**Kick-off: desktop 3D printer with powder hopper**

Our customer runs teaching workshops. It owns the machines, its own staff work them, and it pays for every repair. It wants one desktop printer that prints ordinary filament and, with an add-on fitted, builds small coloured models from powder: spread a layer, level it, jet coloured binder into it. A hopper tops up the powder during a job.

We expect to build 100 a year, at no more than €1,500 each for parts and assembly.

What it must do:
- Stand in a bench space 400 mm wide, 500 mm deep and 850 mm high, with spool and hopper on. One person must be able to lift it: 15 kg at most with a full spool and no powder.
- Filament prints of 200 x 200 x 180 mm. Powder models of 60 x 120 mm in plan.
- Carry 2 kg of powder or print on the bed. Store at least 0.75 litre of powder, weighing up to 12 N.
- Printing moves at up to 300 mm/s. Nozzle to 260 °C, bed to 100 °C.

What it must accept:
- 2.85 mm filament on spools 200 mm across, 53 mm wide, with a 52 mm bore.
- Three-colour thermal inkjet cartridges with a body of 28 x 39 x 31 mm.
- The workshops' standard external supply, 24 V and 9.2 A.

The rooms are dry and heated, but the powder is fine and gets everywhere. One switch must cut every drive and heater. Staff change cartridges without tools, fit or remove the add-on within half an hour, and replace worn parts at the bench with hand tools.

Processes and suppliers are open.

**Design reasoning**

**Powder in a filament machine**

The usual powder process has a supply well and a build well, each with a piston, and a roller that runs across both. For a 60 x 120 mm model that means two sealed wells, at least one more lifting drive and a roller carriage, all standing where the filament bed should be. I prefer to dose the powder from the print head. The three axes that the filament needs then also spread, level and ink, and the nozzle prints the wall that holds the heap. The add-on needs only two small gear motors, which suits the €1,500.

Loose powder also settles the layout. A bed that slides in y would shake a 2 kg heap at every reversal. It would also sweep 400 mm for a 200 mm print. With 68 mm of spool holder behind it, only 32 mm of the depth remains for walls and drive. So the head moves in x and y, and the bed only sinks.

**A light head on crossed rods**

Four 8 mm shafts lie in a square with 285 mm between axes. Each turns in ball bearings in the walls, and belts between them pull sliders. The bearings are rubber-sealed, since powder would shorten the life of shielded ones. Two 6 mm rods join opposite sliders and cross in the head, 16 mm apart in height. Both motors stay on the walls.

One turn moves the head 40 mm, so 300 mm/s is 450 rpm. At half its holding torque a motor gives 0.18 N m / 6.37 mm = 28 N. I estimate head, add-on and one carriage at 0.52 kg, which takes 5 N at 10 m/s².

The rods limit what the head may carry. Head and add-on, at an estimated 0.41 kg, put 2 N on each rod and bend it 0.07 mm at mid-span. Another 12 N of powder would make that 0.29 mm, and it would change as the store emptied. So the store stands on the case, and the head carries only a funnel that drives under it to refill. For the same reason the filament motor, 260 g, sits on the rear wall and pushes through a tube. The feeder's spring presses its lever with 45 N, which makes 59 N on the filament, and the 8 mm wheel can push with 0.18 / 0.004 = 45 N.

The case is 6 mm sheet with tabs, screws and square nuts: phenolic laminate, with acrylic sides. Folded steel of the same weight would be only about 1 mm thick, and each of the eight shaft bearings would then need a housing of its own. The 6 mm sheet holds them in plain holes. Routed sheet also needs no tooling.

Moulds don't pay either. There are 26 different nylon shapes. Even at €3,000 a mould they would add €780 to each machine in the first year. They are sintered from PA12 powder, and the seats for pins and small bearings are reamed afterwards.

**Heat, and the part that wears**

The steel isolator between heater block and cooling plate has a neck 4 mm outside, 3.2 mm inside and 3 mm long. With 210 K across it, it passes 16 x 4.5e-6 x 210 / 0.003 = 5 W. The block's pin, 0.1 mm clear of the plate, adds to that. Whether the plate and a 25 mm fan remove it is still to be worked out. Above it a PTFE coupler guides the filament. It will age when the nozzle runs at 260 °C, so four thumb screws hold the whole head together and open it from above once the add-on is off.

The bed is a 3 mm aluminium plate with a 140 W mat below and 4 mm glass above. Glass and plate take about 920 J/K, so 80 K needs nine minutes before losses. Three sprung screws level it on a 5 mm platform, which runs on two 12 mm rods. The motor's own screw lifts it with 90 N. Bed and load weigh about 40 N.

**Measuring out and levelling**

A fluted drum under the funnel doses the powder. Six flutes of 3.4 mm² by 24 mm hold 0.49 cm³ a turn, so 100 rpm delivers 0.8 cm³/s. A slide gate would be simpler, but fine powder runs unevenly through one, and the dose couldn't follow the head's speed. A belt turns the levelling roller 2.5 times as fast as the drum, so one motor does both. The belt runs behind the end wall, out of the powder. The drum's rear bearing and the roller's two are rubber-sealed, and felt rings close the drum's ends. Pulleys pressed on and a bearing glued to the roller would be slow to change. So both pulleys are turned from aluminium and held by a set screw each, and a collar with a third one holds the roller's front bearing.

Drum, roller and cartridge follow one another along x in one printed carrier. Two thumb screws hang it from a ledge on the head, with a shim under each. The shims set the roller 0.5 mm below the nozzle, so the nozzle clears the levelled powder. For inking the bed sinks by 0.5 mm. A leaf holds the cartridge down and swings aside by hand.

The carrier costs travel: 147.5 x 163 mm remains of 223 x 223. A rod on the rear slider trips the x switch early, so that homing can't drive the add-on into the case.

**The store above**

A stock one-litre jar hangs from a beech frame. A screw in its outlet feeds a tube that ends about 30 mm above the funnel. 1.7 turns of the screw lie in the bore, and I rely on the powder bridging there when it stops, which saves a valve.

With the jar's own weight the crossbar carries about 14 N on a 322 mm span. In an 8 x 8 mm strip that gives 14 x 322 / 4 / 85 = 13 MPa, of about 100 for beech, and 2.4 mm of sag, which the tube's gap absorbs even with creep. Sawn strip and printed joints are cheap and weigh little.

**Supply, leads and assembly**

Bed mat, nozzle heater, lights and add-on draw 8.2 A at most, which leaves about 1 A for steppers and logic. One rocker switch sits ahead of everything. The add-on's board counts the x motor's steps, so powder and ink follow the head without an encoder. The bed's cable hangs free for 300 mm between two clips.

Assembly starts with the rear wall, then the floor with the bed, then the complete gantry, top, front and sides. The z rods go in from below and come out the same way. The main board is behind a cover under the floor.

**Against the brief**

- Space: met. 346 mm wide over screw heads, 428 mm deep from dial to spool holder with leads apart, 767 mm high.
- Mass: met by estimate, 12.6 kg with spool.
- Filament print: met, 223 x 223 x 205 mm of travel with the add-on off; the glass clips take a little of it at the corners.
- Powder model: met, 68 x 138 mm, where nozzle, drum, roller and ink all reach.
- Bed load: carried, but not stiffly. 2 kg puts 10 N on the front screws and lowers them by up to 0.7 mm, taking the windowed section for the whole length. The roller levels each new layer, but a heavy filament print will notice, so the platform needs ribs or thicker sheet.
- Store: met. The straight part holds 0.64 l and the bowl about 0.19 l, of which the motor and its seat take about 0.02 l, leaving 0.81 l.
- 300 mm/s, 260 °C and 100 °C: to be tested, the speed with the drag of the gantry's sealed bearings.
- Spool, cartridge and supply: the spool fits, its 52 mm bore over a 50 mm rim. The cartridge's bay has no play in x for the nylon's tolerance and must be widened. The supply's margin with all heaters on is to be tested; if short, the mat must be throttled.
- One switch: met. The z screw doesn't lock, so a loaded bed then sinks to the floor, away from the nozzle. A hand below could be caught, so the screw needs a brake.
- Cartridge without tools: met, once the bay is wider. Half-hour change: to be tested.
- Repairs: partly met. Nozzle and coupler are quick. The long belts are closed loops: two need one side off, two both sides and the front or rear wall. Open belts clamped in the sliders are still to be drawn. The levelling roller comes apart with hand tools: with three set screws loose, pulleys and collar slide off, then the end wall and the roller, and the bearings are pushed out of their seats.
- Fine powder: open. Rods, lead screw and bushes need wipers, and the boards need closed covers with filters, since the drawn ones are open at their edges.
- Cost: not costed; a priced parts list must come before release. Shared axes, flat sheet, printed nylon, the stock jar and the wooden frame serve it.

Weak spots remain. Ink falls 3.5 mm with the bed sunk, which blurs it, so the cartridge must hang lower. There is no fan on the print, since it would blow powder about, and filament overhangs suffer until one is fitted for use without the add-on. The free-laid wall and the bridging at the outlet both need trials with the real powder; if it runs on, the outlet needs a valve.

design.py (build123d, millimetres) builds the pieces and their assembly, and ends with product, the parts list, where each made piece names the folder of its shop programs. Its other words: bodies: what moves as one, the first standing still; joins: how the copies of a body hold; joints: a tree, each at 0 in the pose drawn; stops: copies that meet at the end of a range; loops: pins that close a linkage; couples: gears, screws, belts and cables; springs: their two ends; cables: drawn only; order: each copy with the way it comes from, and how far; show: about six seconds of the product at work; along: threaded on before the wire is fixed; bends: pressed aside as the other moves; carries: the load of its use; yearly: how many are made in a year; spec: the ratings, loads, sizes and flows of such a product; drives: what moves each axis; tools: tool points with their payload. Part 1 of 4:

FILE: design.py
"""Desktop filament printer with a colour powder kit: crossed-rod gantry, sinking bed, powder jar on a wooden frame."""

import math
from functools import cache

from build123d import *


# ---------------------------------------------------------------- fasteners
M3_CLEAR, M3_SINK = 3.4, 6.8
M2_5_CLEAR = 2.9
PILOT_2_9, CLEAR_2_9 = 2.3, 3.2  # thread-forming screws in plastic
PILOT_2_2, CLEAR_2_2 = 1.7, 2.5
SLIP = 0.06  # off a turned spigot
PRINT_PLAY = 0.4  # on a printed hole that something slips into
SQUARE_NUT = (5.5, 1.8)  # DIN 562 M3
WASHER, LARGE_WASHER = (3.2, 7, 0.5), (3.2, 9, 0.8)  # ISO 7089 and ISO 7093 M3
PIN_D, PIN_SEAT = 3, 2.96  # ISO 2338 pins, and their holes in nylon, reamed for a press fit
INSERT, LARGE_INSERT = (4, 4), (5, 6)  # heat-set inserts M3 and M4: hole, length
P_CLIP = dict(cable=5, width=10, band=1.2, screw=10.5, end=15.5)  # nylon P-clip for M4
TIE = dict(width=2.5, strap=1, head=(5, 3.6, 4.7))  # cable tie 2.5 x 100
# Set screws and the head's screws go in with threadlocker. Screws through the acrylic sides go in dry, the Y motor's at 0.25 N m on large washers

# ---------------------------------------------------------------- case
PANEL = 6
CASE_W, CASE_D, CASE_H = 342, 357, 388
IN_X, IN_Y = CASE_W / 2 - PANEL, 166.5  # inner faces of the walls
OUT_X, OUT_Y = IN_X + PANEL, IN_Y + PANEL
TOP_Z = 376  # underside of the top panel
DECK_Z = TOP_Z + PANEL
FLOOR_Z = 45  # underside of the floor; the Z bushes land on it 0.8 past the Z switch
FLOOR_TOP = FLOOR_Z + PANEL
CREST_X, CREST_Y = 129, 133  # half lengths of the walls' raised middles
CREST_STEP = CASE_H - TOP_Z
ARCH_H, FOOT_L = 4, 36  # the walls stand on their corners
CORNER_R = 3
ROUTER_R = 1.75  # inside corners and tab reliefs
TOP_OPENING = ((-138, 138), (-144, 125))
TOP_OPENING_R = 6
DOOR = ((-135, 135), (64, 324))
DOOR_R = 14
TAB_L, SLOT_PLAY, SLOT_R = 30, 0.2, 2
TABS_X, TABS_Y, TABS_Z = (-70, 70), (-55, 55), (85, 235)
SCREWS_X, SCREWS_Y, SCREWS_Z = (-120, 120), (-90, 90), (25, 160, 315)
SCREW_INSET = 1.7  # axis of a case screw below the pocketed face
NUT_SEAT, NUT_POCKET, SCREW_WAY = 5, (7.4, SQUARE_NUT[1] - 0.04, SCREW_INSET + SQUARE_NUT[0] / 2), (12.5, 3.5)  # blind T-pockets; a nut is pressed in to the bottom
NUT_MIDDLE = NUT_SEAT + SQUARE_NUT[1] / 2
CABLE_WINDOW, CABLE_WINDOW_AT = (30, 50), (143, 133)
BED_CABLE_HOLE, LIGHT_HOLE = (-151, 62, 14, 30), (-150, -158, 8)
LOOM_HOLE, GROMMET = (-140, 170, 20), (16, 25, 2)  # in the rear panel

# ---------------------------------------------------------------- gantry
SHAFT_D, SHAFT_L = 8, 342
SHAFT_SPAN = 285  # of a 610 belt on two 20-tooth pulleys
SHAFT_X = SHAFT_SPAN / 2
REAR_Y = 132
FRONT_Y = REAR_Y - SHAFT_SPAN
UPPER_Z, LOWER_Z = 361, 343  # front and rear shafts; side shafts
F688 = (8, 16, 5, 18, 1)  # bore, outside, width, flange, flange width
F688_RACE, F688_BALLS, F688_SEAT = 10.6, (12.6, 1.6), 15.96
SPACER_D = 10.4
BELT_PITCH, BELT_W, BELT_BACK, BELT_LAND, BELT_TOOTH = 2, 6, 0.38, 0.25, 0.7  # GT2
PULLEY_TEETH, PULLEY_OD, PULLEY_D, PULLEY_HUB, PULLEY_FACE, PULLEY_FLANGE = 20, 12.22, 16, 7, 7, 1
PITCH_R = PULLEY_TEETH * BELT_PITCH / (2 * math.pi)
TRACK = PULLEY_HUB + PULLEY_FLANGE + PULLEY_FACE / 2  # hub's end to the belt's middle
MIDDLE_HUB = 5  # of the double pulley
TRACK_STEP = PULLEY_FACE + 2 * PULLEY_FLANGE + MIDDLE_HUB
DEG_PER_MM = 360 / (PULLEY_TEETH * BELT_PITCH)
MOTOR_DROP = 80  # of a 200 belt
X_BELT_Y, Y_BELT_X = 150, -SHAFT_X - TRACK_STEP
TRAVEL = 223
HEAD_X, HEAD_Y = 94.5, -13
X_HOME, Y_HOME = -TRAVEL / 2, (REAR_Y + FRONT_Y + TRAVEL) / 2
ROD_D, ROD_RISE = 6, 17  # a head rod's axis from its sliders' shaft
ROD_SEAT = ROD_D - 0.07  # reamed, and pressed on the rod
LONG_ROD_X, SHORT_ROD_Y = (-163.5, 150.5), (-161, 140)  # the long one reaches the Y switch
UPPER_ROD_Z, LOWER_ROD_Z = LOWER_Z + ROD_RISE, UPPER_Z - ROD_RISE
SLIDER_L, SLIDER_HALF, SLIDER_TOP, SLIDER_FLAG = 36, 8.5, 22, (4, 13.5)
SLIDER_SCREWS, SLIDER_SCREW_Z, SLIDER_SINK = (-12, 12), 17.8, 3.5
BUSH = (8, 11, 30)
BUSH_POCKET_L = BUSH[2] + PRINT_PLAY  # the belt's spring keeps the bush still in its end room
BELT_Z = UPPER_Z - LOWER_Z - PITCH_R  # the gripped run, from the slider's shaft
GRIP_RIBS, GRIP_RIB = 9, (0.8, 0.6)
# A spring stands on the bush and bows the belt into a pocket, deep enough to keep the longest belt of its tolerance taut
TAKE_UP_X, TAKE_UP = 9, (15, 2.2)  # the belt is drawn straight
BELT_SPRING_SEAT = BUSH[1] / 2
BELT_SPRING = dict(wire=0.7, outer=5.2, active_coils=4.5, free_length=9.7, fitted_length=round(BELT_Z - BELT_BACK - BELT_SPRING_SEAT, 2))
# The kit ends the travel early at the left and in front. Its rod on the rear slider trips the X switch at the new left end, 7 before the kit would touch
KIT_X_HOME, KIT_Y_END = -36, -62
HOME_ROD_L, HOME_ROD_AT = 115, (-4.5, -11)  # M3, through the flags of an outer slider
HOME_ROD_END = X_HOME - KIT_X_HOME - SLIDER_L / 2 + HOME_ROD_L

# ---------------------------------------------------------------- motors and switches
NEMA, NEMA_L, NEMA_HOLES, NEMA_PILOT, NEMA_BOSS = 42.3, 38, 31, 22, 2  # NEMA 17
NEMA_CAPS, NEMA_CHAMFER, NEMA_THREAD = (8, 9), 4.5, 4.5
NEMA_SHAFT, NEMA_FLAT = (5, 24), (2, 19)  # diameter, length; flat from the axis, its length
NEMA_PLUG = (16, 5, 6)
NEMA_POINTS = [(x * NEMA_HOLES / 2, y * NEMA_HOLES / 2) for x in (-1, 1) for y in (-1, 1)]
MOTOR_SPACER_L, MOTOR_SLOT = 24.5, 6.4
X_MOTOR = (SHAFT_X, LOWER_Z - MOTOR_DROP)  # x, z on the rear panel
Y_MOTOR = (REAR_Y, UPPER_Z - MOTOR_DROP)  # y, z on the left panel
N20 = (12, 10, 9, 15)  # width, thickness, gearbox, can
N20_SHAFT, N20_FLAT, N20_BOSS = (3, 10), 1, (4, 0.8)
SWITCH = (19.8, 10.2, 6.4)
SWITCH_BELOW, SWITCH_HOLES, SWITCH_HINGE, SWITCH_LIFT = 2.9, (-4.75, 4.75), (-8.6, 7.6), 12.5
SWITCH_PRESSED = 8.7  # lever above the holes, between its operating point and its stop
X_SWITCH = (-139, 150)  # x, y under the top panel
Y_SWITCH = (Y_HOME + ROD_D / 2 + SWITCH_PRESSED, UPPER_ROD_Z - 6)  # y, z on the left panel
Z_SWITCH_X = 40

# ---------------------------------------------------------------- head, from the crossing of the rods at the lower one
HEAD = 42
HEAD_R = 3
ROD_GAP = UPPER_ROD_Z - LOWER_ROD_Z
HEAD_BOTTOM, HEAD_TOP = -13, 28
HEAD_NIP = 0.04  # the storeys close face to face, and then squeeze the bushes by this
HEAD_PILOTS, HEAD_PILOT = [(11, -11), (11, 11)], (4, 2)  # pegs on both faces of the middle storey
HEAD_PILOT_SLOT = 1  # the rear pegs' holes are this much longer than wide
HEAD_BUSH = (6, 12, 35)
HEAD_BUSH_POCKET_L = HEAD_BUSH[2] + PRINT_PLAY  # the storeys' squeeze keeps a bush still in its end room
HEAD_SCREWS = [(x * 17, y * 17) for x in (-1, 1) for y in (-1, 1)]
HOT_END, LOOM_WAY = (-10.5, -10.5), (-11, 11)
BOWDEN_D, LOOM_D, FILAMENT_D = 6.35, 8, 2.85
BOWDEN_BORE, LOOM_BORE, FILAMENT_BORE = 6.6, 8.4, 3.2
LOOM_SLOT, LOOM_POST = 5, (4.5, 9.5, 13)  # the loom goes in from behind with its plug on; its tie's post: offset, the tie's height, top
COLLET = (8, 3, 9.6, 1.5)  # diameter, straight part of the seat, flange, flange height
COLLET_CONE, COLLET_NOSE, COLLET_BITE = (0.4, 1.6), 1.4, 0.1  # the cone's rise and length; lead-in; the teeth in the tube
CLIP_T = 1.5
HOOD, HOOD_WAY = ((3, 20), (-4, 12.8), 19), (10.5, 14, 2, 0.7)  # cable hood on the top housing; x, height, bore and slit of its eye
LEDGE, LEDGE_SCREWS = ((-26, -18), (-12.5, 12.5), 7), [(-22, -8.5), (-22, 8.5)]  # the kit's seat on the top housing
HOT_PLATE_T, COOL_PLATE_T, HEAD_SPACER = 3, 4, (20, 6, 8)  # hexagon standoffs M3: length, stud, tapped depth
HEAD_SCREW_L = 50
HOT_PLATE_Z = HEAD_BOTTOM - HOT_PLATE_T
COOL_PLATE_TOP = HOT_PLATE_Z - HEAD_SPACER[0]
COOL_PLATE_Z = COOL_PLATE_TOP - COOL_PLATE_T
ISOLATOR = dict(cup=(10, 5), seat=(7, COOL_PLATE_T), neck=(4, 3), thread=(6, 5.5), socket=(5, 8))  # seated in heat paste, and lined by the coupler to 1 above its neck
TOMMY_HOLE = 2  # through the cup, to screw the isolator in
COUPLER = dict(collar=(11, 4), shank=(8.4, 9), socket=(6.4, 7))
COUPLER_LIFT = 0.2  # off the isolator's rim, so that the spring presses its nose tight
COUPLER_TOP = COOL_PLATE_TOP + ISOLATOR["cup"][1] + COUPLER_LIFT + COUPLER["collar"][1]
HOT_SPRING = dict(wire=1, outer=10.8, active_coils=3, free_length=16, fitted_length=round(HOT_PLATE_Z - COUPLER_TOP, 1))
BLOCK_X, BLOCK_Y, BLOCK_H = (-12, 16), (-10, 10), 10  # from the nozzle
HEATER, SENSOR = (8.5, 6, 20), (-6, 3, 15)  # place in the block, diameter, length
BLOCK_TOP = COOL_PLATE_Z - ISOLATOR["neck"][1]
BLOCK_PIN, BLOCK_PIN_Y, BLOCK_PIN_HOLES = (2, 16), 7, (1.98, 2.2)  # keeps the block from turning; its holes in block and cooling plate
NOZZLE = dict(thread=5, relief=(4.6, 1.5), hexagon=(8, 3), cone=2, tip=1.2, bore=0.4, land=1)  # M6 x 5, as on an MK8 nozzle
NOZZLE_GAP = ISOLATOR["thread"][1] + NOZZLE["thread"] - BLOCK_H  # under the block, so that the nozzle tightens on the isolator
NOZZLE_Z = LOWER_ROD_Z + BLOCK_TOP - BLOCK_H - NOZZLE_GAP - NOZZLE["hexagon"][1] - NOZZLE["cone"]
ROLLER_DROP = 0.5  # the kit's roller runs this far below the nozzle, which so clears the powder
POWDER_Z = NOZZLE_Z - ROLLER_DROP
HEAD_FAN = (25, 7, 20, 2.8)

# ---------------------------------------------------------------- bed, from the platform's top
PLATFORM_Z, PLATFORM_T = 247, 5
PLATFORM_X, PLATFORM_TAIL, PLATFORM_Y = 115, 100, (-130, 80, 95, 165)
PLATFORM_WINDOWS, PLATFORM_WINDOW = [(-48, -25), (48, -25)], (60, 150)
Z_TRAVEL, FIRST_LAYER = 205, 0.2
Z_ROD_D, Z_RODS, Z_ROD_SEAT = 12, [(-79, 149), (79, 149)], 3
Z_ROD_L, Z_ROD_HOLE = TOP_Z + Z_ROD_SEAT - FLOOR_Z - 0.3, Z_ROD_D + 0.05
Z_ROD_LEAD_IN, Z_MOTOR_HOLE = 0.6, NEMA_PILOT + 0.4  # the lead nut passes the motor's hole
Z_BUSH = (21, 57, 32, 6)  # LMK12L: barrel, length, flange square, flange
Z_BUSH_HOLES = [(16 * math.cos(math.radians(a)), 16 * math.sin(math.radians(a))) for a in (45, 135, 225, 315)]
Z_BUSH_SINK = 4.1
Z_CAP, Z_CAP_SCREWS = (54, 18, 3), (-22, 22)
Z_SCREW, Z_SCREW_L, Z_LEAD, Z_MOTOR_L = (0, 143), 280, 8, 40
Z_NUT = (22, 3.5, 10.2, 15)  # flange, its thickness, barrel, length
Z_NUT_HOLES = [(-8, 0), (8, 0), (0, -8), (0, 8)]
GLASS, GLASS_Y = (257, 229, 4), -21
BED_GAP, HOT_BED_T = 10, 3
GLASS_TOP = BED_GAP + HOT_BED_T + GLASS[2]
MAT = (220, 180, 1.5)
LEVELLERS = [(-100, -120), (100, -120), (0, 80)]
LEVELLER_HOLE, KNURLED_NUT = 6.2, ((6, 3.9), (12, 3))  # the nut's collar stands in the platform; collar and disc
BED_SPRING = dict(wire=1, outer=9, active_coils=4, free_length=16, fitted_length=BED_GAP)
GLASS_CLIP, CLIP_PINCH, CLIP_FLARE = (14, 4, 0.5), 0.3, (30, 1.2)  # width, reach, strip; the tip's angle and rise
CLIP_SCREW, CLIP_EAR = 10, 1.5  # a screw from the glass's edge; the front ones stand in ears, this far inside its sides
CLIP_EDGES = [(side * (GLASS[0] / 2 - inset), GLASS_Y + s * GLASS[1] / 2, s) for s, inset in ((-1, CLIP_EAR), (1, CLIP_SCREW)) for side in (-1, 1)]
CLIP_SCREWS = [(x, y - s * CLIP_SCREW) for x, y, s in CLIP_EDGES]
FINGER_NOTCH = 12  # in the heated plate's front edge
BED_LEAD_X, BED_CLAMP, FLOOR_CLAMP = -70, (-106, 78), (-152, 30)  # the bed's cable at the mat, and in its two P-clips
BED_CLAMP_SCREW, FLOOR_CLAMP_SCREW = ((x + P_CLIP["screw"], y) for x, y in (BED_CLAMP, FLOOR_CLAMP))
BED_COVER_Y, BED_COVER_H, BED_COVER_FOOT, BED_COVER_SCREWS = 131.5, 47.5, 14, [(-60, 123), (60, 123)]
Z_UP = POWDER_Z - FIRST_LAYER - PLATFORM_Z - GLASS_TOP
Z_SWITCH_Z = PLATFORM_Z + Z_UP - Z_TRAVEL - PLATFORM_T - SWITCH_PRESSED

# ---------------------------------------------------------------- covers, boards and sockets
SHEET, BEND_R = 1, 1
CORNER_COVER, COVER_FLANGE = (118, 100), 13
RIGHT_COVER_TOP, LEFT_COVER_TOP = 288, 200  # the left one ends under the feeder motor
COVER_SCREW_X, COVER_SCREWS_Z = 111, (75, 170)
BOARD_T, BOARD_R, BOARD_HOLE, BOARD_SPACER, STANDOFF = 1.6, 2, 3.2, (6, 8), (5.5, 22)
MAIN_BOARD, MAIN_AT = (140, 100), (-20, 30)
MAIN_HOLES = [(x * 65, y * 45) for x in (-1, 1) for y in (-1, 1)]
MAIN_PORTS = {  # on the board, which hangs with its parts downward: its +x is the machine's left
    "y motor": (47, 50), "feed motor": (29, 50), "z motor": (11, 50), "x motor": (-7, 50), "spare motor": (-25, 50),
    "z switch": (-38.5, 50), "power": (-51, 50), "x switch": (70, 34), "y switch": (70, 24), "head": (70, 2), "bed": (70, -25),
    "light": (50, -50), "display": (0, -50), "usb": (-70, -3), "kit supply": (-70, 17)}
FRONT_BOARD, FRONT_BOARD_Z = (170, 36), 24
FRONT_HOLES = [(x * 70, y * 13) for x in (-1, 1) for y in (-1, 1)]
DISPLAY, WINDOW = (61, 30), (56, 25)
DIAL_X, DIAL, DIAL_GAP, DIAL_WALL, DIAL_HUB = 56, (30, 14), 1, 2.5, 7.8
CARD_X, CARD_SLOT, CARD_SOCKET = -56, (27, 3.4), (29, 6)
ENCODER = (12, 6.5, 7, 7, 6, 20)  # body, its height, bush, its length, shaft, its length
TRAY_LIP, VENT, VENT_PITCH = 11, (3, 26), 9
SOCKET_Z, ROCKER_X, INLET_X, USB_X = 23, 66, 98, 128
ROCKER, INLET, USB_SOCKET = (20, 23, 27, 2), (14, 18), (18, 22)  # hole, rim, counterbore, wall left
LIGHT, LIGHT_X, LIGHT_Z, LIGHT_L = (8, 2.4), 146, 329, 250

# ---------------------------------------------------------------- feeder, from its motor's axis on the rear panel's outside
FEEDER_AT = (-128, 236)
FEEDER = ((-47, 21), (-21, 30), 16)  # the idler lies toward -x
FEEDER_FLOOR, FEEDER_COVER_T = 1.5, 4
WHEEL = dict(knurl=(8, 7), hub=(12, 6), start=2.5)
FILAMENT_X, FILAMENT_Z = -(WHEEL["knurl"][0] + FILAMENT_D) / 2, 6
IDLER, IDLER_PIN_L = (3, 10, 4), 14  # the pin is shut in between the feeder's floor and cover
IDLER_X = FILAMENT_X - (FILAMENT_D + IDLER[1]) / 2
LEVER_PIVOT, LEVER_BACK, LEVER_Z = (-NEMA_HOLES / 2, -NEMA_HOLES / 2), -19, (1.7, 10.3)
LEVER_NOSE, LEVER_SWING = (-9, 9.5, 1), (-2, 6)  # its corner at the stop; degrees from the filament to the stop, and to release
LEVER_STOP = LEVER_PIVOT[0] + LEVER_NOSE[2] + (Vector(*LEVER_NOSE[:2]) - Vector(*LEVER_PIVOT) - Vector(1, 1) * LEVER_NOSE[2]).rotate(Axis.Z, LEVER_SWING[0]).X
LEVER_POST, LEVER_TAIL, FEED_SPRING_Y, FEED_SPRING_SEAT = 5.6, -55, 5, -36
FEED_SPRING = dict(wire=1.2, outer=7.6, active_coils=7, free_length=21, fitted_length=LEVER_BACK - FEED_SPRING_SEAT)  # 45 N, and 59 N on the filament
TENSION_WALL, TENSION_SCREW_L, SPRING_SEAT = -41.5, 12, (3, 1)  # a screw moves the spring's seat from -2 to +2; the seat's thickness and socket
HOLDER_AT, HOLDER, HOLDER_FLANGE, HOLDER_SCREWS = (20, 165), (44, 64, 3), (70, 4), (29, 3)
USB_PLUG, USB_PLUG_AT = (26, 16, 8), (-60, 262)
SPOOL = (200, 53, 52, 170)  # flange, width, bore, winding

# ---------------------------------------------------------------- kit on the head, from the powder's surface under the drum
KIT = (-58, -35)  # from the crossing of the rods
KIT_HEAD_Z = LOWER_ROD_Z - POWDER_Z
FUNNEL_MOUTH, FUNNEL_AT, FUNNEL_FLAT, FUNNEL_H = (44, 34), (-1, 6), -23.5, 45
FUNNEL_NECK, FUNNEL_WALL, SPIGOT = 18, 1.6, (14, 6)
FUNNEL_THROAT = (11.2, 1.5)  # bore, and its height over the shoulder
SPIGOT_BOSS = (5, 2.5)
DOSER_X, DOSER_Y, DOSER_Z = 10, (-19, 17), (33, 62)
SPIGOT_SCREW_Z = DOSER_Z[1] - SPIGOT[1] / 2
# The drum is pressed on its motor's shaft in front, and runs on a steel pin in a ball bearing behind. A felt ring seals each end.
DRUM_Z, DRUM_D, DRUM_PLAY, DRUM_NECK, DRUM_WALL = 46, 14, 0.25, 7, 1.5
FELT_RING, END_PLAY = (DRUM_NECK - 0.2, DRUM_D + 2 * DRUM_PLAY + 0.2, 2), 0.3  # bore, outside, thickness
FELT_Y = (DOSER_Y[0] + DRUM_WALL, DOSER_Y[1] - FELT_RING[2])
DRUM_Y = (FELT_Y[0] + FELT_RING[2] + END_PLAY, FELT_Y[1] - END_PLAY)
DRUM_PIN_L, DRUM_PIN_Y, DRUM_PIN_DEPTH = 24, 8, 11  # of tolerance h8, so that bearing and pulley slip off
FLUTES, FLUTE, FLUTE_Y = 6, (3, 1.5), (-12, 12)
CHUTE_X, CHUTE_Z, CHUTE_WALL = (-3, 7), 8, 2
F683, F683_RACE = (3, 7, 3, 8.1, 0.8), 4.3  # bore, outside, width, flange, flange width; the inner ring
F683_SEAT, MOTOR_SEAT = F683[1] - 0.04, N20_BOSS[0] + 0.02  # reamed
ROLLER_D, ROLLER_X, ROLLER_COLLAR = 12, -10, (4.2, 0.5)
ROLLER_Z, ROLLER_Y = ROLLER_D / 2, (DOSER_Y[0] + ROLLER_COLLAR[1], DOSER_Y[1] - ROLLER_COLLAR[1])
ROLLER_JOURNAL, ROLLER_ENDS = F683[0] - 0.01, (DOSER_Y[0] - F683[2] - 7, DRUM_PIN_Y + DRUM_PIN_L)
CHEEK_Y, CHEEK_T, CHEEK_SCREWS = DOSER_Y[1], 4.5, [(-6, 28), (-6.5, 58)]
CHEEK_DOWELS, DOWEL_L, DOWEL_DEPTH, DOWEL_SLIP = [(-6, 19), (-6.5, 36.5)], 10, 8, PIN_D + 0.02
# The belt runs behind the cheek, out of the powder: 3 N in its V grooves passes 15 N mm to the roller, of which scraper and bearing seals take 5
CORD_D, CORD_Y, CORD_VEE, DRUM_PULLEY, ROLLER_PULLEY = 1.5, 25, 60, 17.5, 7  # pitch diameters
CORD_HUB, SET_COLLAR_L = (9, 4.8), 7.2  # hub for a set screw: diameter, length; the collar holds the roller's front bearing
SCRAPER, SCRAPER_PRESS, SCRAPER_BRIDGE = (1, 8.2, 35), 0.2, ((-14, -3), (15, 23))  # a felt strip, light on the roller
CARTRIDGE = ((-45, -17), (-18, 21), (12, 43))
CARTRIDGE_NOSE, INK_GAP = ((-42, -22), (-12, 15)), 3
BAY_WALL, BAY_PLAY, BAY_X = 2.2, 0.4, -54
PLUNGER, PLUNGER_AT, PLUNGER_BOSS = (4, 9, 2.5), (-31, 21), (10, 8)  # thread, length, ball; it holds the cartridge against the bay's front wall
CONTACTS = (3, 26, 20)
LATCH, LATCH_SCREWS, LATCH_POST = ((-55.5, -33), (-20.5, 3), 1.6), [(-51, -16), (-51, -1)], 4  # its pivot and its keeper
LATCH_BUMP, LATCH_LIFT, LATCH_PRESS = (-37, -8.5), 0.4, 0.3  # the bump under it presses the cartridge down
LATCH_Z, LATCH_SWING = CARTRIDGE[2][1] + LATCH_LIFT, (-244, 0)  # it meets its keeper at both ends
LATCH_POST_TOP = LATCH_Z + LATCH[2] + 0.05
GUARD, GUARD_Y, GUARD_Z = (9, 1.4), (-24, 10), 30
FRONT_BAR = ((-59, 40), (-26, -20), (17, 27))
SLEEVE, SLEEVE_EAR, SLEEVE_SCREWS = (15, 13.6, 29), (2, 13.5), (-10.2, 10.2)
HANGER_T, HANGER_LEG = 4.5, (5.5, 4)  # the leg is an angle round the head's corner
HANGER_WEB, HANGER_WEB_CUT = (4, 12), 6  # thickness, depth; it runs up the leg and along the ledge to keep the roller level, its corner cut for the funnel
SHIM = (3.1, 6, 0.5)  # one under each hanger screw, picked in steps of 0.05 to set the roller's height and level
LEAD_GRIP, LEAD_D = ((12, 31.5), (14, 17), 29), 3.5  # holds the board's two leads
KIT_BOARD, KIT_BOARD_AT, KIT_BOARD_T = (46, 35), (34, -8, 30), 1.2
KIT_HOLES, KIT_HOLE = [(-20, -14.5), (20, 14.5)], 2.4
KIT_PORTS = {"usb": (-17, 17.5), "supply": (-7, 17.5), "jar motor": (23, -3), "drum motor": (16, -17.5), "cartridge": (-4, -17.5)}

# ---------------------------------------------------------------- wooden frame and jar
WOOD = 8
FRAME_X, FRAME_Y = 161, -37
FOOT_STRIP_L, UPRIGHT_L, CROSSBAR_L = 176, 177, 2 * FRAME_X + WOOD
BAR_Z = DECK_Z + WOOD + UPRIGHT_L + WOOD / 2
JOINT_WALL, JOINT_PLAY, CORNER_LEG, GUSSET = 1.6, 0.2, 22, (29, 26)
JOINT_RIM, JOINT_COLLAR, JOINT_WEB = 1, 3, 8.4
JAR_AT = (-8, -52, 593)  # the bracket slides on the crossbar, and is set a little to the left
JAR_R, JAR_WALL, JAR_NECK_R, JAR_SHOULDER, JAR_H = 45.5, 1, 43.2, 153, 172.4
JAR_BEAD = (JAR_R + 0.3, 155.6, 157.4)  # radius, from, to
JAR_BOWL = [(13, 0), (27, 8), (38, 22), (43, 34), (JAR_R, 48)]
WIRE_HOLE, WIRE_SEAL = (4.6, 56), (5, 3, 7.5, 1.2, 0.3, 1.8)  # diameter, height; the grommet's neck, which it squeezes, bore, flange, its thickness, skin, and the skin's opening
LID_R, LID_H, LID_WALL, LID_EDGE, LID_DISH, LID_RIBS = 46.5, 16, 1.6, 3.5, (35, 4), 48
LID_Z = JAR_H + LID_WALL - LID_H
LID_PITCH, LID_THREAD, THREAD_Z, THREAD_LAG = 4, (1, 0.4, 1.4), 163, 1.3  # half base, half tip, height
BAND_Z, BAND_T, BAND_X = (39, 49), 1.6, 34
SADDLE_TOP, SADDLE_T, EYE_X, EYE_W, EYE_WALL, EYE_BAR, KNOB_X = 24, 2.4, 31, 9, 7, (8, 5.6), -9  # the hooks' necks carry the knob's thrust
BAR_IN_JAR = (FRAME_Y - JAR_AT[1], BAR_Z - JAR_AT[2])
OUTLET, BARREL_D, AUGER_BORE = (26, 8), 14, 8.4
OUTLET_SCREWS = [(9.6 * math.cos(math.radians(a)), 9.6 * math.sin(math.radians(a))) for a in (30, 150, 270)]
AUGER, AUGER_CORE, AUGER_PITCH, AUGER_HUB = (7.6, 20), 3.6, 5, (DRUM_NECK, 10)
AUGER_TIP = -1.5  # 1.7 turns lie in the bore, so that the powder stands when it stops
AUGER_SCREW, AUGER_SCREW_Z = (2, 3), 26  # a set screw on the shaft's flat, which forms its own thread
POD_Z, POD_D, POD_H, POD_BASE, POD_STRUTS = 34, 18, 31, (24, 3), 3
POD_RIM, POD_LUG = 4, (5.6, 2)
POD_SCREWS = [(11.8 * math.cos(math.radians(a)), 11.8 * math.sin(math.radians(a))) for a in (30, 150, 270)]
TUBE, TUBE_SEAT, TUBE_TOWARD = (10, 1), 6, -46
TUBE_PATH = [(10, 11, 60), (60, 15, 250), (28, 0, 0)]  # straight, then a bend's angle and radius; it ends 32 over the funnel, and 4 in front of all that the filament tube sweeps

X, Y, Z = Vector(1, 0, 0), Vector(0, 1, 0), Vector(0, 0, 1)
LOW = (Align.CENTER, Align.CENTER, Align.MIN)
CUT = Mode.SUBTRACT


# ================================================================ features
def at(origin, z=Z, x=None):
    """The place whose own z points along z."""
    return Plane(origin, x_dir=x, z_dir=z).location


def both(half):
    return (-half, half)


def block(x, y, z, mode=Mode.ADD):
    """A box between the limits x, y and z."""
    with Locations(tuple(sum(span) / 2 for span in (x, y, z))):
        Box(*(abs(b - a) for a, b in (x, y, z)), mode=mode)


def boss(d, start, way, length, mode=Mode.ADD):
    with Locations(at(start, way)):
        Cylinder(d / 2, length, align=LOW, mode=mode)


def bore(d, start, way, length):
    boss(d, start, way, length, CUT)


def lead_in(d, mouth, way, size=0.4):
    """The chamfer at the mouth of a bore."""
    with Locations(at(mouth, way)):
        Cone(d / 2 + size, d / 2, size, align=LOW, mode=CUT)


def slotted_bore(d, extra, mouth, way, depth, along, size=0.4):
    """A bore drawn out by extra in the direction along, with a chamfer at its mouth."""
    for width, deep, taper in ((d, depth, 0), (d + 2 * size, size, 45)):
        with BuildSketch(Plane(mouth, x_dir=along, z_dir=way)) as shape:
            SlotCenterToCenter(extra, width)
        extrude(shape.sketch, deep, dir=way, taper=taper, mode=CUT)


def window(x, y, radius, mode=CUT):
    with Locations((sum(x) / 2, sum(y) / 2)):
        RectangleRounded(abs(x[1] - x[0]), abs(y[1] - y[0]), radius, mode=mode)


def holes(d, points):
    with Locations(*points):
        Circle(d / 2, mode=CUT)


def outline(points, plane=Plane.XY):
    """A face through points; a third number rounds that corner."""
    corners = [p[:2] for p in points]
    area = sum(a[0] * b[1] - a[1] * b[0] for a, b in zip(corners, corners[1:] + corners[:1]))
    with BuildSketch() as face:
        Polygon(*(corners if area > 0 else corners[::-1]), align=None)
        for p in points:
            if len(p) > 2 and p[2]:
                fillet(face.vertices().sort_by_distance((*p[:2], 0))[0], p[2])
    return plane * face.sketch


def turned(points, mode=Mode.ADD):
    """Revolves an outline of (radius, z) about z."""
    revolve(outline(points, Plane.XZ), Axis.Z, mode=mode)


def folded(points, thickness, radius, plane):
    """The section of a sheet that follows points, with its metal to their left and its bends rounded."""
    ways = [(Vector(*b) - Vector(*a)).normalized() for a, b in zip(points, points[1:])]
    near, far = [], []
    for point, before, after in zip(points, ways[:1] + ways, ways + ways[-1:]):
        turn = before.cross(after).Z
        other = Vector(*point) + Z.cross(before + after) * (thickness / (1 + before.dot(after)))
        bent = abs(turn) > 1e-6
        near.append((*point, bent * (radius + thickness * (turn > 0))))
        far.append((other.X, other.Y, bent * (radius + thickness * (turn < 0))))
    return outline(near + far[::-1], plane)


def d_bore(d, flat, start, way, length, flat_way):
    """A bore for a shaft with a flat."""
    with BuildSketch(Plane(start, x_dir=flat_way, z_dir=way)) as shape:
        Circle(d / 2)
        with Locations((flat + d / 2, 0)):
            Rectangle(d, d, mode=CUT)
    extrude(shape.sketch, length, dir=way, mode=CUT)


def shaft_seat(mouth, way, depth, flat_way):
    """A press fit on an N20's 3 mm D shaft."""
    d_bore(N20_SHAFT[0] - 0.06, N20_FLAT - 0.03, mouth, way, depth, flat_way)
    lead_in(N20_SHAFT[0] - 0.06, mouth, way, 0.3)


def sleeve(inside, outside, length):
    with BuildPart() as part:
        Cylinder(outside / 2, length, align=LOW)
        Cylinder(inside / 2, length, align=LOW, mode=CUT)
    return part.part


def coil(spring):
    return sleeve(spring["outer"] - 2 * spring["wire"], spring["outer"], spring["fitted_length"])


def ground_bar(d, length):
    with BuildPart() as bar:
        Cylinder(d / 2, length, align=LOW)
        chamfer(bar.edges().filter_by(GeomType.CIRCLE), 0.5)
    return bar.part


# ================================================================ case
def wall_outline(half, crest):
    """A wall's face: raised in the middle of its top edge, and arched between its feet."""
    right = [(half - FOOT_L - ARCH_H, ARCH_H, CORNER_R), (half - FOOT_L, 0, CORNER_R), (half, 0, CORNER_R), (half, TOP_Z, CORNER_R),
             (crest + CREST_STEP, TOP_Z, CORNER_R), (crest, CASE_H, CORNER_R)]
    return outline(right + [(-x, z, r) for x, z, r in right[::-1]])


def tabs(places):
    """Tabs that point along each place's y, with a relief for the cutter in each flank."""
    with Locations(*places):
        Rectangle(TAB_L, PANEL, align=(Align.CENTER, Align.MIN))
        with Locations((-TAB_L / 2, ROUTER_R), (TAB_L / 2, ROUTER_R)):
            Circle(ROUTER_R, mode=CUT)


def slots(centres, turn=0):
    with Locations(*centres):
        RectangleRounded(TAB_L + 2 * SLOT_R + SLOT_PLAY, PANEL + SLOT_PLAY, SLOT_R, rotation=turn, mode=CUT)


def on_edge(x, y, turn):
    return Location((x, y), turn)


def nut_pockets(places, face_z, way):
    """Blind T-pockets for a screw and its square nut; each place's y points out of the edge."""
    length, width, depth = NUT_POCKET
    with BuildSketch(Plane.XY.offset(face_z)) as ways:
        with Locations(*places):
            SlotOverall(2 * SCREW_WAY[0], M3_CLEAR, rotation=90)
    extrude(ways.sketch, SCREW_WAY[1], dir=way, mode=CUT)
    with BuildSketch(Plane.XY.offset(face_z)) as seats:
        with Locations(*places), Locations((0, -NUT_MIDDLE)):
            SlotOverall(length, width)
    extrude(seats.sketch, depth, dir=way, mode=CUT)


def deck_joints(tabs_along, screws_along):
    """A wall's slots and screw holes for the floor and the top."""
    slots([(s, z + PANEL / 2) for s in tabs_along for z in (FLOOR_Z, TOP_Z)])
    holes(M3_CLEAR, [(s, z + SCREW_INSET) for s in screws_along for z in (FLOOR_Z, TOP_Z)])


def motor_slots(centre):
    with Locations(centre), Locations(*NEMA_POINTS):
        SlotOverall(MOTOR_SLOT, M3_CLEAR, rotation=90, mode=CUT)


def end_wall_face():
    """What the front and the rear panel share."""
    add(wall_outline(IN_X, CREST_X))
    tabs([on_edge(s * IN_X, z, -90 * s) for s in (-1, 1) for z in TABS_Z])
    deck_joints(TABS_X, SCREWS_X)
    holes(F688_SEAT, [(x, LOWER_Z) for x in both(SHAFT_X)])


WALL_POCKETS = [on_edge(s * IN_X, z, -90 * s) for s in (-1, 1) for z in SCREWS_Z]
DECK_POCKETS = [on_edge(x, s * IN_Y, 90 - 90 * s) for s in (-1, 1) for x in SCREWS_X] + [on_edge(s * IN_X, y, -90 * s) for s in (-1, 1) for y in SCREWS_Y]
Z_CAP_POINTS = [(x + s, y) for x, y in Z_RODS for s in Z_CAP_SCREWS]
HOLDER_POINTS = [(HOLDER_SCREWS[0] * math.sin(2 * math.pi * k / HOLDER_SCREWS[1]), HOLDER_SCREWS[0] * math.cos(2 * math.pi * k / HOLDER_SCREWS[1])) for k in range(HOLDER_SCREWS[1])]


def make_front_panel():
    """Lies on its outer face, so that its x is the machine's left."""
    with BuildPart() as panel:
        with BuildSketch():
            end_wall_face()
            window(*DOOR, DOOR_R)
            with Locations((0, FRONT_BOARD_Z)):
                RectangleRounded(*WINDOW, SLOT_R, mode=CUT)
                holes(M3_CLEAR, FRONT_HOLES)
                holes(ENCODER[2] + 1, [(-DIAL_X, 0)])
                with Locations((-CARD_X, 0)):
                    SlotOverall(*CARD_SLOT, mode=CUT)
        extrude(amount=PANEL)
        nut_pockets(WALL_POCKETS, PANEL, -Z)
    return panel.part


def make_rear_panel():
    with BuildPart() as panel:
        with BuildSketch():
            end_wall_face()
            motor_slots(X_MOTOR)
            with Locations(FEEDER_AT):
                Circle(NEMA_PILOT / 2 + 0.05, mode=CUT)  # NEMA 17 pilot
                holes(M3_CLEAR, NEMA_POINTS)
            with Locations(HOLDER_AT):
                holes(3, HOLDER_POINTS)  # M3
            holes(LOOM_HOLE[2], [LOOM_HOLE[:2]])
            holes(M3_CLEAR, [(x, z) for x in both(COVER_SCREW_X) for z in COVER_SCREWS_Z])
            holes(M2_5_CLEAR, [(Z_SWITCH_X + s, Z_SWITCH_Z) for s in SWITCH_HOLES])
            for x, socket in ((ROCKER_X, ROCKER), (INLET_X, INLET), (USB_X, USB_SOCKET)):
                holes(socket[0] + 0.2, [(x, SOCKET_Z)])
        extrude(amount=PANEL)
        nut_pockets(WALL_POCKETS, PANEL, -Z)
        bore(ROCKER[2], (ROCKER_X, SOCKET_Z, ROCKER[3]), Z, PANEL)  # thins the wall for the switch's catches
    return panel.part


def side_face(way):
    """What both sides share; way is the direction of the machine's y along the panel's x."""
    add(wall_outline(CASE_D / 2, CREST_Y))
    deck_joints(TABS_Y, SCREWS_Y)
    slots([(y, z) for y in both(IN_Y + PANEL / 2) for z in TABS_Z], 90)
    holes(M3_CLEAR, [(y, z) for y in both(IN_Y + SCREW_INSET) for z in SCREWS_Z])
    holes(F688_SEAT, [(way * y, UPPER_Z) for y in (FRONT_Y, REAR_Y)])


def make_left_panel():
    with BuildPart() as panel:
        with BuildSketch():
            side_face(1)
            motor_slots(Y_MOTOR)
            holes(M2_5_CLEAR, [(Y_SWITCH[0], Y_SWITCH[1] + s) for s in SWITCH_HOLES])
        extrude(amount=PANEL)
    return panel.part


def make_right_panel():
    with BuildPart() as panel:
        with BuildSketch():
            side_face(-1)
        extrude(amount=PANEL)
    return panel.part


def deck_face():
    RectangleRounded(2 * IN_X, 2 * IN_Y, CORNER_R)
    tabs([on_edge(x, s * IN_Y, 90 - 90 * s) for s in (-1, 1) for x in TABS_X] + [on_edge(s * IN_X, y, -90 * s) for s in (-1, 1) for y in TABS_Y])


def make_top_panel():
    with BuildPart() as panel:
        with BuildSketch():
            deck_face()
            window(*TOP_OPENING, TOP_OPENING_R)
            holes(M2_5_CLEAR, [(X_SWITCH[0], X_SWITCH[1] + s) for s in SWITCH_HOLES])
        extrude(amount=PANEL)
        nut_pockets(DECK_POCKETS, 0, Z)
        for x, y in Z_RODS:
            bore(Z_ROD_HOLE, (x, y, 0), Z, Z_ROD_SEAT)
            lead_in(Z_ROD_HOLE, (x, y, 0), Z, Z_ROD_LEAD_IN)
    return panel.part


def make_floor_panel():
    with BuildPart() as panel:
        with BuildSketch():
            deck_face()
            holes(Z_ROD_HOLE, Z_RODS)
            holes(3, Z_CAP_POINTS)  # M3
            holes(4, [FLOOR_CLAMP_SCREW])  # M4
            with Locations(Z_SCREW):
                Circle(Z_MOTOR_HOLE / 2, mode=CUT)  # NEMA 17 pilot
                holes(M3_CLEAR, NEMA_POINTS)
            with Locations(MAIN_AT):
                holes(M3_CLEAR, MAIN_HOLES)
            with Locations(*[(x, CABLE_WINDOW_AT[1]) for x in both(CABLE_WINDOW_AT[0])]):
                RectangleRounded(*CABLE_WINDOW, TOP_OPENING_R, mode=CUT)
            with Locations(BED_CABLE_HOLE[:2]):
                SlotOverall(BED_CABLE_HOLE[3], BED_CABLE_HOLE[2], rotation=90, mode=CUT)
            holes(LIGHT_HOLE[2], [LIGHT_HOLE[:2]])
            with Locations((Z_SWITCH_X, IN_Y)):
                RectangleRounded(SWITCH[0] + 4, 2 * SWITCH[2] + 3, SLOT_R, mode=CUT)  # the Z switch stands in this notch
        extrude(amount=PANEL)
        nut_pockets(DECK_POCKETS, 0, Z)
        for x, y in Z_RODS:
            lead_in(Z_ROD_HOLE, (x, y, 0), Z, Z_ROD_LEAD_IN)
    return panel.part


def corner_cover(top):
    """Hides the wires in the right rear corner; from the corner's foot."""
    x, y = CORNER_COVER[0] - IN_X, CORNER_COVER[1] - IN_Y
    with BuildPart() as cover:
        extrude(folded([(x - COVER_FLANGE, 0), (x + SHEET, 0), (x + SHEET, y + SHEET), (-0.3, y + SHEET)][::-1], SHEET, BEND_R, Plane.XY), top - FLOOR_TOP, dir=Z)
        for z in COVER_SCREWS_Z:
            bore(M3_CLEAR, (COVER_SCREW_X - IN_X, 0, z - FLOOR_TOP), -Y, SHEET)
    return cover.part


def make_right_cover():
    return corner_cover(RIGHT_COVER_TOP)


def make_left_cover():
    with BuildPart() as cover:
        add(mirror(corner_cover(LEFT_COVER_TOP), Plane.YZ, mode=Mode.PRIVATE))
    return cover.part


def tray(board, screws, vent_rows):
    """A vented cover on a board's standoffs, with a lip at each end."""
    half, depth = board[0] / 2 + 4, board[1]
    with BuildPart() as cover:
        extrude(folded([(-half, TRAY_LIP), (-half, 0), (half, 0), (half, TRAY_LIP)], SHEET, BEND_R, Plane.XZ), depth / 2, both=True)
        with BuildSketch():
            with Locations(*screws):
                Circle(M3_CLEAR / 2)
            with GridLocations(VENT_PITCH, VENT[1] + VENT_PITCH, 11, vent_rows):
                SlotOverall(VENT[1] if vent_rows > 1 else depth / 2, VENT[0], rotation=90)
        extrude(amount=SHEET, mode=CUT)
    return cover.part


def make_main_cover():
    return tray(MAIN_BOARD, MAIN_HOLES, 2)


def make_display_cover():
    return tray(FRONT_BOARD, FRONT_HOLES, 1)


def bare_board(size, thickness, screws, hole):
    with BuildPart() as board:
        with BuildSketch():
            RectangleRounded(*size, BOARD_R)
            holes(hole, screws)
        extrude(amount=thickness)
    return board.part


def make_main_board():
    return bare_board(MAIN_BOARD, BOARD_T, MAIN_HOLES, BOARD_HOLE)


def make_display_board():
    with BuildPart() as board:
        add(bare_board(FRONT_BOARD, BOARD_T, FRONT_HOLES, BOARD_HOLE))
        with BuildSketch():
            with Locations(*[(DIAL_X, y) for y in both(5.6)]):
                SlotOverall(2.8, 1.5)  # lugs of an EC11 encoder
        extrude(amount=BOARD_T, mode=CUT)
    return board.part


def make_dial():
    d, high = DIAL
    seat = ENCODER[1] + ENCODER[5] - BOARD_SPACER[1] - PANEL - DIAL_GAP
    with BuildPart() as dial:
        turned([(0, 0), (d / 2, 0), (d / 2 - 1, high, 2), (0, high)])
        with BuildSketch():
            with PolarLocations(d / 2 + 0.4, 24):
                Circle(1.2)
        extrude(amount=high, mode=CUT)  # grip flutes
        turned([(DIAL_HUB / 2, 0), (d / 2 - DIAL_WALL, 0), (d / 2 - DIAL_WALL - 1, seat), (DIAL_HUB / 2, seat)], CUT)
        d_bore(ENCODER[4] - 0.06, 1.5, (0, 0, 2), Z, seat - 2, X)  # 6 mm D shaft
        bore(DIAL_HUB, (0, 0, 0), Z, 2)
    return dial.part


# ================================================================ gantry
def make_shaft():
    return ground_bar(SHAFT_D, SHAFT_L)


def make_long_rod():
    return ground_bar(ROD_D, LONG_ROD_X[1] - LONG_ROD_X[0])


def make_short_rod():
    return ground_bar(ROD_D, SHORT_ROD_Y[1] - SHORT_ROD_Y[0])


def slider_half(side):
    """x along the shaft, y toward the head, z toward the belt; side 1 is the inner half."""
    half, (flag_w, flag_h) = SLIDER_L / 2, SLIDER_FLAG
    right = [(half - flag_w - 3, -SLIDER_HALF), (half - flag_w, -flag_h), (half, -flag_h), (half, SLIDER_TOP, 3)]  # the flags press the X switch
    extrude(outline(right + [(-p[0], *p[1:]) for p in right[::-1]], Plane.XZ), SLIDER_HALF, dir=Y * side)
    bore(SHAFT_D + 1, (-half, 0, 0), X, SLIDER_L)
    bore(BUSH[1], (-BUSH_POCKET_L / 2, 0, 0), X, BUSH_POCKET_L)
    roof = BELT_Z + BELT_LAND + BELT_TOOTH
    block(both(half), both(BELT_W / 2 + 0.2), (BELT_Z - BELT_BACK - 0.1, roof), CUT)
    bore(BELT_SPRING["outer"] + PRINT_PLAY, (TAKE_UP_X, 0, 0), Z, BELT_Z)
    ramp = [(TAKE_UP[0] / 2, roof), (BELT_SPRING["outer"] / 2, roof + TAKE_UP[1])]
    extrude(outline([(TAKE_UP_X + x, z) for x, z in ramp] + [(TAKE_UP_X - x, z) for x, z in ramp[::-1]], Plane.XZ), BELT_W / 2 + 0.2, both=True, mode=CUT)
    for k in range(GRIP_RIBS):  # these stand between the belt's teeth
        x = -k * BELT_PITCH
        block((x - GRIP_RIB[0] / 2, x + GRIP_RIB[0] / 2), (0, side * (BELT_W / 2 + 0.2)), (roof - GRIP_RIB[1], roof))


def make_inner_slider():
    with BuildPart() as slider:
        slider_half(1)
        bore(ROD_SEAT, (0, 0, ROD_RISE), Y, SLIDER_HALF)
        lead_in(ROD_SEAT, (0, SLIDER_HALF, ROD_RISE), -Y)
        for x in SLIDER_SCREWS:
            bore(PILOT_2_9, (x, 0, SLIDER_SCREW_Z), Y, SLIDER_HALF)
    return slider.part


def make_outer_slider():
    with BuildPart() as slider:
        slider_half(-1)
        bore(ROD_D + PRINT_PLAY, (0, 0, ROD_RISE), -Y, SLIDER_HALF)
        lead_in(ROD_D + PRINT_PLAY, (0, 0, ROD_RISE), -Y)
        for x in SLIDER_SCREWS:
            bore(CLEAR_2_9, (x, 0, SLIDER_SCREW_Z), -Y, SLIDER_HALF)
            bore(6, (x, -SLIDER_HALF, SLIDER_SCREW_Z), Y, SLIDER_SINK)
        bore(3.2, (-SLIDER_L / 2, *HOME_ROD_AT), X, SLIDER_L)  # for the kit's homing rod
    return slider.part


def make_motor_spacer():
    """Between a motor's flange and the wall; the belt leaves toward +y."""
    with BuildPart() as spacer:
        with BuildSketch() as face:
            Rectangle(NEMA, NEMA)
            chamfer(face.vertices(), NEMA_CHAMFER)
            Circle((NEMA_PILOT + PRINT_PLAY) / 2, mode=CUT)  # NEMA 17 pilot
            holes(M3_CLEAR, NEMA_POINTS)
        extrude(amount=MOTOR_SPACER_L)
        block(both(PULLEY_D / 2 + 1), (0, NEMA), (NEMA_BOSS + 1, MOTOR_SPACER_L), CUT)
        lead_in(NEMA_PILOT + PRINT_PLAY, (0, 0, 0), Z)
    return spacer.part


# ================================================================ head
def head_face():
    """What the storeys and the hot plate share."""
    RectangleRounded(HEAD, HEAD, HEAD_R)
    holes(M3_CLEAR, HEAD_SCREWS)
    holes(BOWDEN_BORE, [HOT_END])
    holes(LOOM_BORE, [LOOM_WAY])
    with Locations(LOOM_WAY):
        Rectangle(LOOM_SLOT, HEAD, align=(Align.CENTER, Align.MIN), mode=CUT)


def head_storey(z0, z1):
    """One slice of the head, with its share of the two ball bushes' seats."""
    with BuildSketch(Plane.XY.offset(z0)) as face:
        head_face()
    extrude(face.sketch, z1 - z0)
    for way, z in ((Y, 0), (X, ROD_GAP)):
        if z in (z0, z1):
            bore(ROD_D + 1.5, Z * z - way * HEAD / 2, way, HEAD)
            bore(HEAD_BUSH[1] - HEAD_NIP, Z * z - way * HEAD_BUSH_POCKET_L / 2, way, HEAD_BUSH_POCKET_L)


def pilot_holes(z, way):
    """A round hole locates the storey on the front peg; a slot in line with it clocks the storey on the rear one."""
    d, depth = HEAD_PILOT[0] + PRINT_PLAY / 2, HEAD_PILOT[1] + 0.5
    front, rear = (Vector(x, y, z) for x, y in HEAD_PILOTS)
    bore(d, front, way, depth)
    lead_in(d, front, way)
    slotted_bore(d, HEAD_PILOT_SLOT, rear, way, depth, rear - front)


def insert_hole(mouth, way):
    bore(INSERT[0], mouth, way, INSERT[1])
    bore(M3_CLEAR, mouth, way, INSERT[1] + 3)


def collet_seat(mouth, way):
    """A neck for a collet, and behind it the cone that closes the collet's fingers when the clip or the tube pulls it."""
    (d, straight), (rise, long) = COLLET[:2], COLLET_CONE
    neck, room, slope = d / 2 + 0.05, d / 2 + rise + 0.2, long / rise
    end = straight + long + COLLET_NOSE + CLIP_T
    profile = [(0, 0), (neck + 0.4, 0), (neck, 0.4), (neck, straight + (neck - d / 2) * slope), (room, straight + (room - d / 2) * slope), (room, end), (0, end)]
    revolve(at(mouth, way) * outline(profile, Plane.XZ), Axis(mouth, way), mode=CUT)


def make_lower_housing():
    with BuildPart() as housing:
        head_storey(HEAD_BOTTOM, 0)
        pilot_holes(0, -Z)
    return housing.part

def make_middle_housing():
    with BuildPart() as housing:
        head_storey(0, ROD_GAP)
        for x, y in HEAD_PILOTS:
            boss(HEAD_PILOT[0], (x, y, -HEAD_PILOT[1]), Z, ROD_GAP + 2 * HEAD_PILOT[1])
    return housing.part


def make_upper_housing():
    x, y, high = HOOD
    eye_x, eye_z, eye, slit = HOOD_WAY
    aside, tie_z, post_h = LOOM_POST
    post = Vector(LOOM_WAY[0] + aside, LOOM_WAY[1], HEAD_TOP)
    with BuildPart() as housing:
        head_storey(ROD_GAP, HEAD_TOP)
        pilot_holes(ROD_GAP, Z)
        extrude(outline([(y[0], HEAD_TOP), (y[1], HEAD_TOP), (y[1], HEAD_TOP + high, 2), (y[0] + 7, HEAD_TOP + high, 4)], Plane.YZ.offset(x[0])), x[1] - x[0], dir=X)
        bore(eye, (eye_x, y[0], HEAD_TOP + eye_z), Y, y[1] - y[0])  # the jar's wires are pushed in through the slit
        block([eye_x + s for s in both(slit / 2)], y, (HEAD_TOP + eye_z, HEAD_TOP + high), CUT)
        with BuildSketch(Plane.XY.offset(HEAD_TOP)):
            window(*LEDGE[:2], 2, Mode.ADD)
        extrude(amount=-LEDGE[2])
        for x, y in LEDGE_SCREWS:
            insert_hole((x, y, HEAD_TOP), -Z)
        boss(LOOM_D, post, Z, post_h)
        for z0, z1 in ((0, tie_z - 0.2), (tie_z + TIE["width"] + 0.2, post_h)):
            boss(LOOM_D + 1.4, post + Z * z0, Z, z1 - z0)  # the tie lies between these
        block((-HEAD / 2, LOOM_WAY[0] + LOOM_SLOT / 2), (0, HEAD / 2), (HEAD_TOP, HEAD_TOP + post_h), CUT)
        bore(LOOM_BORE, (*LOOM_WAY, HEAD_TOP), Z, post_h)
        collet_seat(Vector(*HOT_END, HEAD_TOP), -Z)
    return housing.part


def make_tube_clip():
    """The horseshoe that holds a collet up."""
    with BuildPart() as clip:
        with BuildSketch():
            Circle(COLLET[2] / 2 + 0.7)
            with Locations((COLLET[2] / 2 + 1, 0)):
                RectangleRounded(8, 7, 1.5)
            Circle(COLLET[0] / 2, mode=CUT)
            with Locations((-COLLET[0] / 2, 0)):
                Rectangle(COLLET[0], COLLET[0] - 0.8, mode=CUT)
        extrude(amount=CLIP_T)
    return clip.part


def make_hot_plate():
    with BuildPart() as plate:
        with BuildSketch():
            head_face()
        extrude(amount=HOT_PLATE_T)
    return plate.part


COOL_SLOTS = [(x, -6) for x in (1, 9)]
COOL_WINDOW = ((-7, 7), (5.5, 15))
FAN_THREAD = 9


def make_cooling_plate():
    with BuildPart() as plate:
        with BuildSketch():
            RectangleRounded(HEAD, HEAD, HEAD_R)
            holes(3, HEAD_SCREWS)  # M3
            holes(ISOLATOR["seat"][0], [HOT_END])
            holes(BLOCK_PIN_HOLES[1], [(HOT_END[0], HOT_END[1] + BLOCK_PIN_Y)])
            window(*COOL_WINDOW, 3)  # heater and sensor leads
            with Locations(*COOL_SLOTS):
                SlotOverall(17, 4, rotation=90, mode=CUT)
        extrude(amount=COOL_PLATE_T)
        for x in both(HEAD_FAN[2] / 2):
            bore(2.5, (x, HEAD / 2, COOL_PLATE_T / 2), -Y, FAN_THREAD)  # M2.5
    return plate.part


def make_isolator():
    """z = 0 seats on the cooling plate."""
    (cup, cup_h), (seat, seat_h), (neck, neck_h), (thread, thread_h), (socket, socket_h) = ISOLATOR.values()
    low, r = -seat_h - neck_h, FILAMENT_BORE / 2
    with BuildPart() as isolator:
        turned([(r, low - thread_h), (thread / 2 - 0.6, low - thread_h), (thread / 2, low - thread_h + 0.6), (thread / 2, low), (neck / 2, low), (neck / 2, -seat_h),
                ((seat - SLIP) / 2, -seat_h), ((seat - SLIP) / 2, 0), (cup / 2, 0), (cup / 2, cup_h), (socket / 2, cup_h), (socket / 2, cup_h - socket_h), (r, cup_h - socket_h)])
        bore(TOMMY_HOLE, (-cup / 2, 0, cup_h / 2), X, cup)
    return isolator.part


def make_coupler():
    """z = 0 is the collar's underside; the nose lines the isolator, and the filament tube ends in the socket."""
    (collar, collar_h), (shank, shank_h), (socket, socket_h) = COUPLER.values()
    nose, nose_h = ISOLATOR["socket"][0], ISOLATOR["socket"][1] + COUPLER_LIFT
    top, r = collar_h + shank_h, FILAMENT_BORE / 2
    with BuildPart() as coupler:
        turned([(r, -nose_h), ((nose - SLIP) / 2, -nose_h), ((nose - SLIP) / 2, 0), (collar / 2, 0), (collar / 2, collar_h), (shank / 2, collar_h), (shank / 2, top),
                (socket / 2, top), (socket / 2, top - socket_h), (r, top - socket_h)])
    return coupler.part


def make_heater_block():
    with BuildPart() as heater_block:
        block(BLOCK_X, BLOCK_Y, (-BLOCK_H, 0))
        bore(6, (0, 0, 0), -Z, BLOCK_H)  # M6
        bore(BLOCK_PIN_HOLES[0], (0, BLOCK_PIN_Y, 0), -Z, BLOCK_H)
        for (x, d, _), side in zip((SENSOR, HEATER), BLOCK_X):
            bore(d, (x, BLOCK_Y[1], -BLOCK_H / 2), -Y, BLOCK_Y[1] - BLOCK_Y[0])
            bore(3, (side, 5, -BLOCK_H / 2), X * math.copysign(1, -side), abs(side - x))  # M3
    return heater_block.part


def make_nozzle():
    """z = 0 is the hexagon's top."""
    (flats, high), (relief, relief_h) = NOZZLE["hexagon"], NOZZLE["relief"]
    tip = -high - NOZZLE["cone"]
    land = tip + NOZZLE["land"]
    with BuildPart() as nozzle:
        with BuildSketch():
            RegularPolygon(flats / 2, 6, major_radius=False)
        extrude(amount=-high)
        turned([(0, tip), (NOZZLE["tip"] / 2, tip), (NOZZLE["tip"] / 2 + NOZZLE["cone"], -high), (relief / 2, -high), (relief / 2, relief_h), (3, relief_h), (3, NOZZLE["thread"] - 0.6), (2.4, NOZZLE["thread"]), (0, NOZZLE["thread"])])
        turned([(0, tip), (NOZZLE["bore"] / 2, tip), (NOZZLE["bore"] / 2, land), (FILAMENT_BORE / 2, land + 0.84), (FILAMENT_BORE / 2, NOZZLE["thread"]), (0, NOZZLE["thread"])], CUT)
    return nozzle.part


# ================================================================ bed
def make_z_rod():
    return ground_bar(Z_ROD_D, Z_ROD_L)


def make_z_cap():
    with BuildPart() as cap:
        with BuildSketch():
            RectangleRounded(*Z_CAP[:2], 4)
            holes(M3_CLEAR, [(x, 0) for x in Z_CAP_SCREWS])
        extrude(amount=Z_CAP[2])
    return cap.part


Z_NUT_POINTS = [(Z_SCREW[0] + x, Z_SCREW[1] + y) for x, y in Z_NUT_HOLES]
PLATFORM_M4 = [(x + u, y + v) for x, y in Z_RODS for u, v in Z_BUSH_HOLES]


def make_platform():
    front, waist, neck, rear = PLATFORM_Y
    right = [(PLATFORM_X, front, 8), (PLATFORM_X, waist, 8), (PLATFORM_TAIL, neck, 8), (PLATFORM_TAIL, rear, 3)]
    with BuildPart() as platform:
        with BuildSketch():
            add(outline(right + [(-x, y, r) for x, y, r in right[::-1]]))
            with Locations(*PLATFORM_WINDOWS):
                RectangleRounded(*PLATFORM_WINDOW, 12, mode=CUT)
            holes(Z_BUSH[0] + 0.2, Z_RODS)
            holes(Z_NUT[2] + 0.2, [Z_SCREW])
            holes(LEVELLER_HOLE, LEVELLERS)
            holes(M3_CLEAR, Z_NUT_POINTS)
            holes(3, BED_COVER_SCREWS)  # M3
            holes(4, PLATFORM_M4 + [BED_CLAMP_SCREW])  # M4
        extrude(amount=-PLATFORM_T)
    return platform.part


def make_heated_plate():
    with BuildPart() as plate:
        with BuildSketch():
            with Locations((0, GLASS_Y)):
                RectangleRounded(*GLASS[:2], 3)
            with Locations(*CLIP_SCREWS[:2]):
                Circle(CLIP_SCREW)  # the front clips swing round these ears
            holes(2 * FINGER_NOTCH, [(0, GLASS_Y - GLASS[1] / 2)])
        extrude(amount=HOT_BED_T)
        with Locations(*[(x, y, HOT_BED_T) for x, y in LEVELLERS + CLIP_SCREWS]):
            CounterSinkHole(M3_CLEAR / 2, M3_SINK / 2, counter_sink_angle=90)
    return plate.part


def make_glass_clip():
    """Springs over the glass, with a flared tip; z = 0 is the plate's underside, y = 0 the glass's edge, and the mouth points to +y."""
    (width, reach, strip), (angle, rise) = GLASS_CLIP, CLIP_FLARE
    high, back = HOT_BED_T + GLASS[2] - CLIP_PINCH, -3.6
    tip = (reach + rise / math.tan(math.radians(angle)), high + rise)
    with BuildPart() as clip:
        extrude(folded([(CLIP_SCREW + 5, 0), (back, 0), (back, high), (reach, high), tip], strip, 4 * strip, Plane.YZ), width / 2, both=True)
        bore(M3_CLEAR, (0, CLIP_SCREW, 0), -Z, strip)
    return clip.part
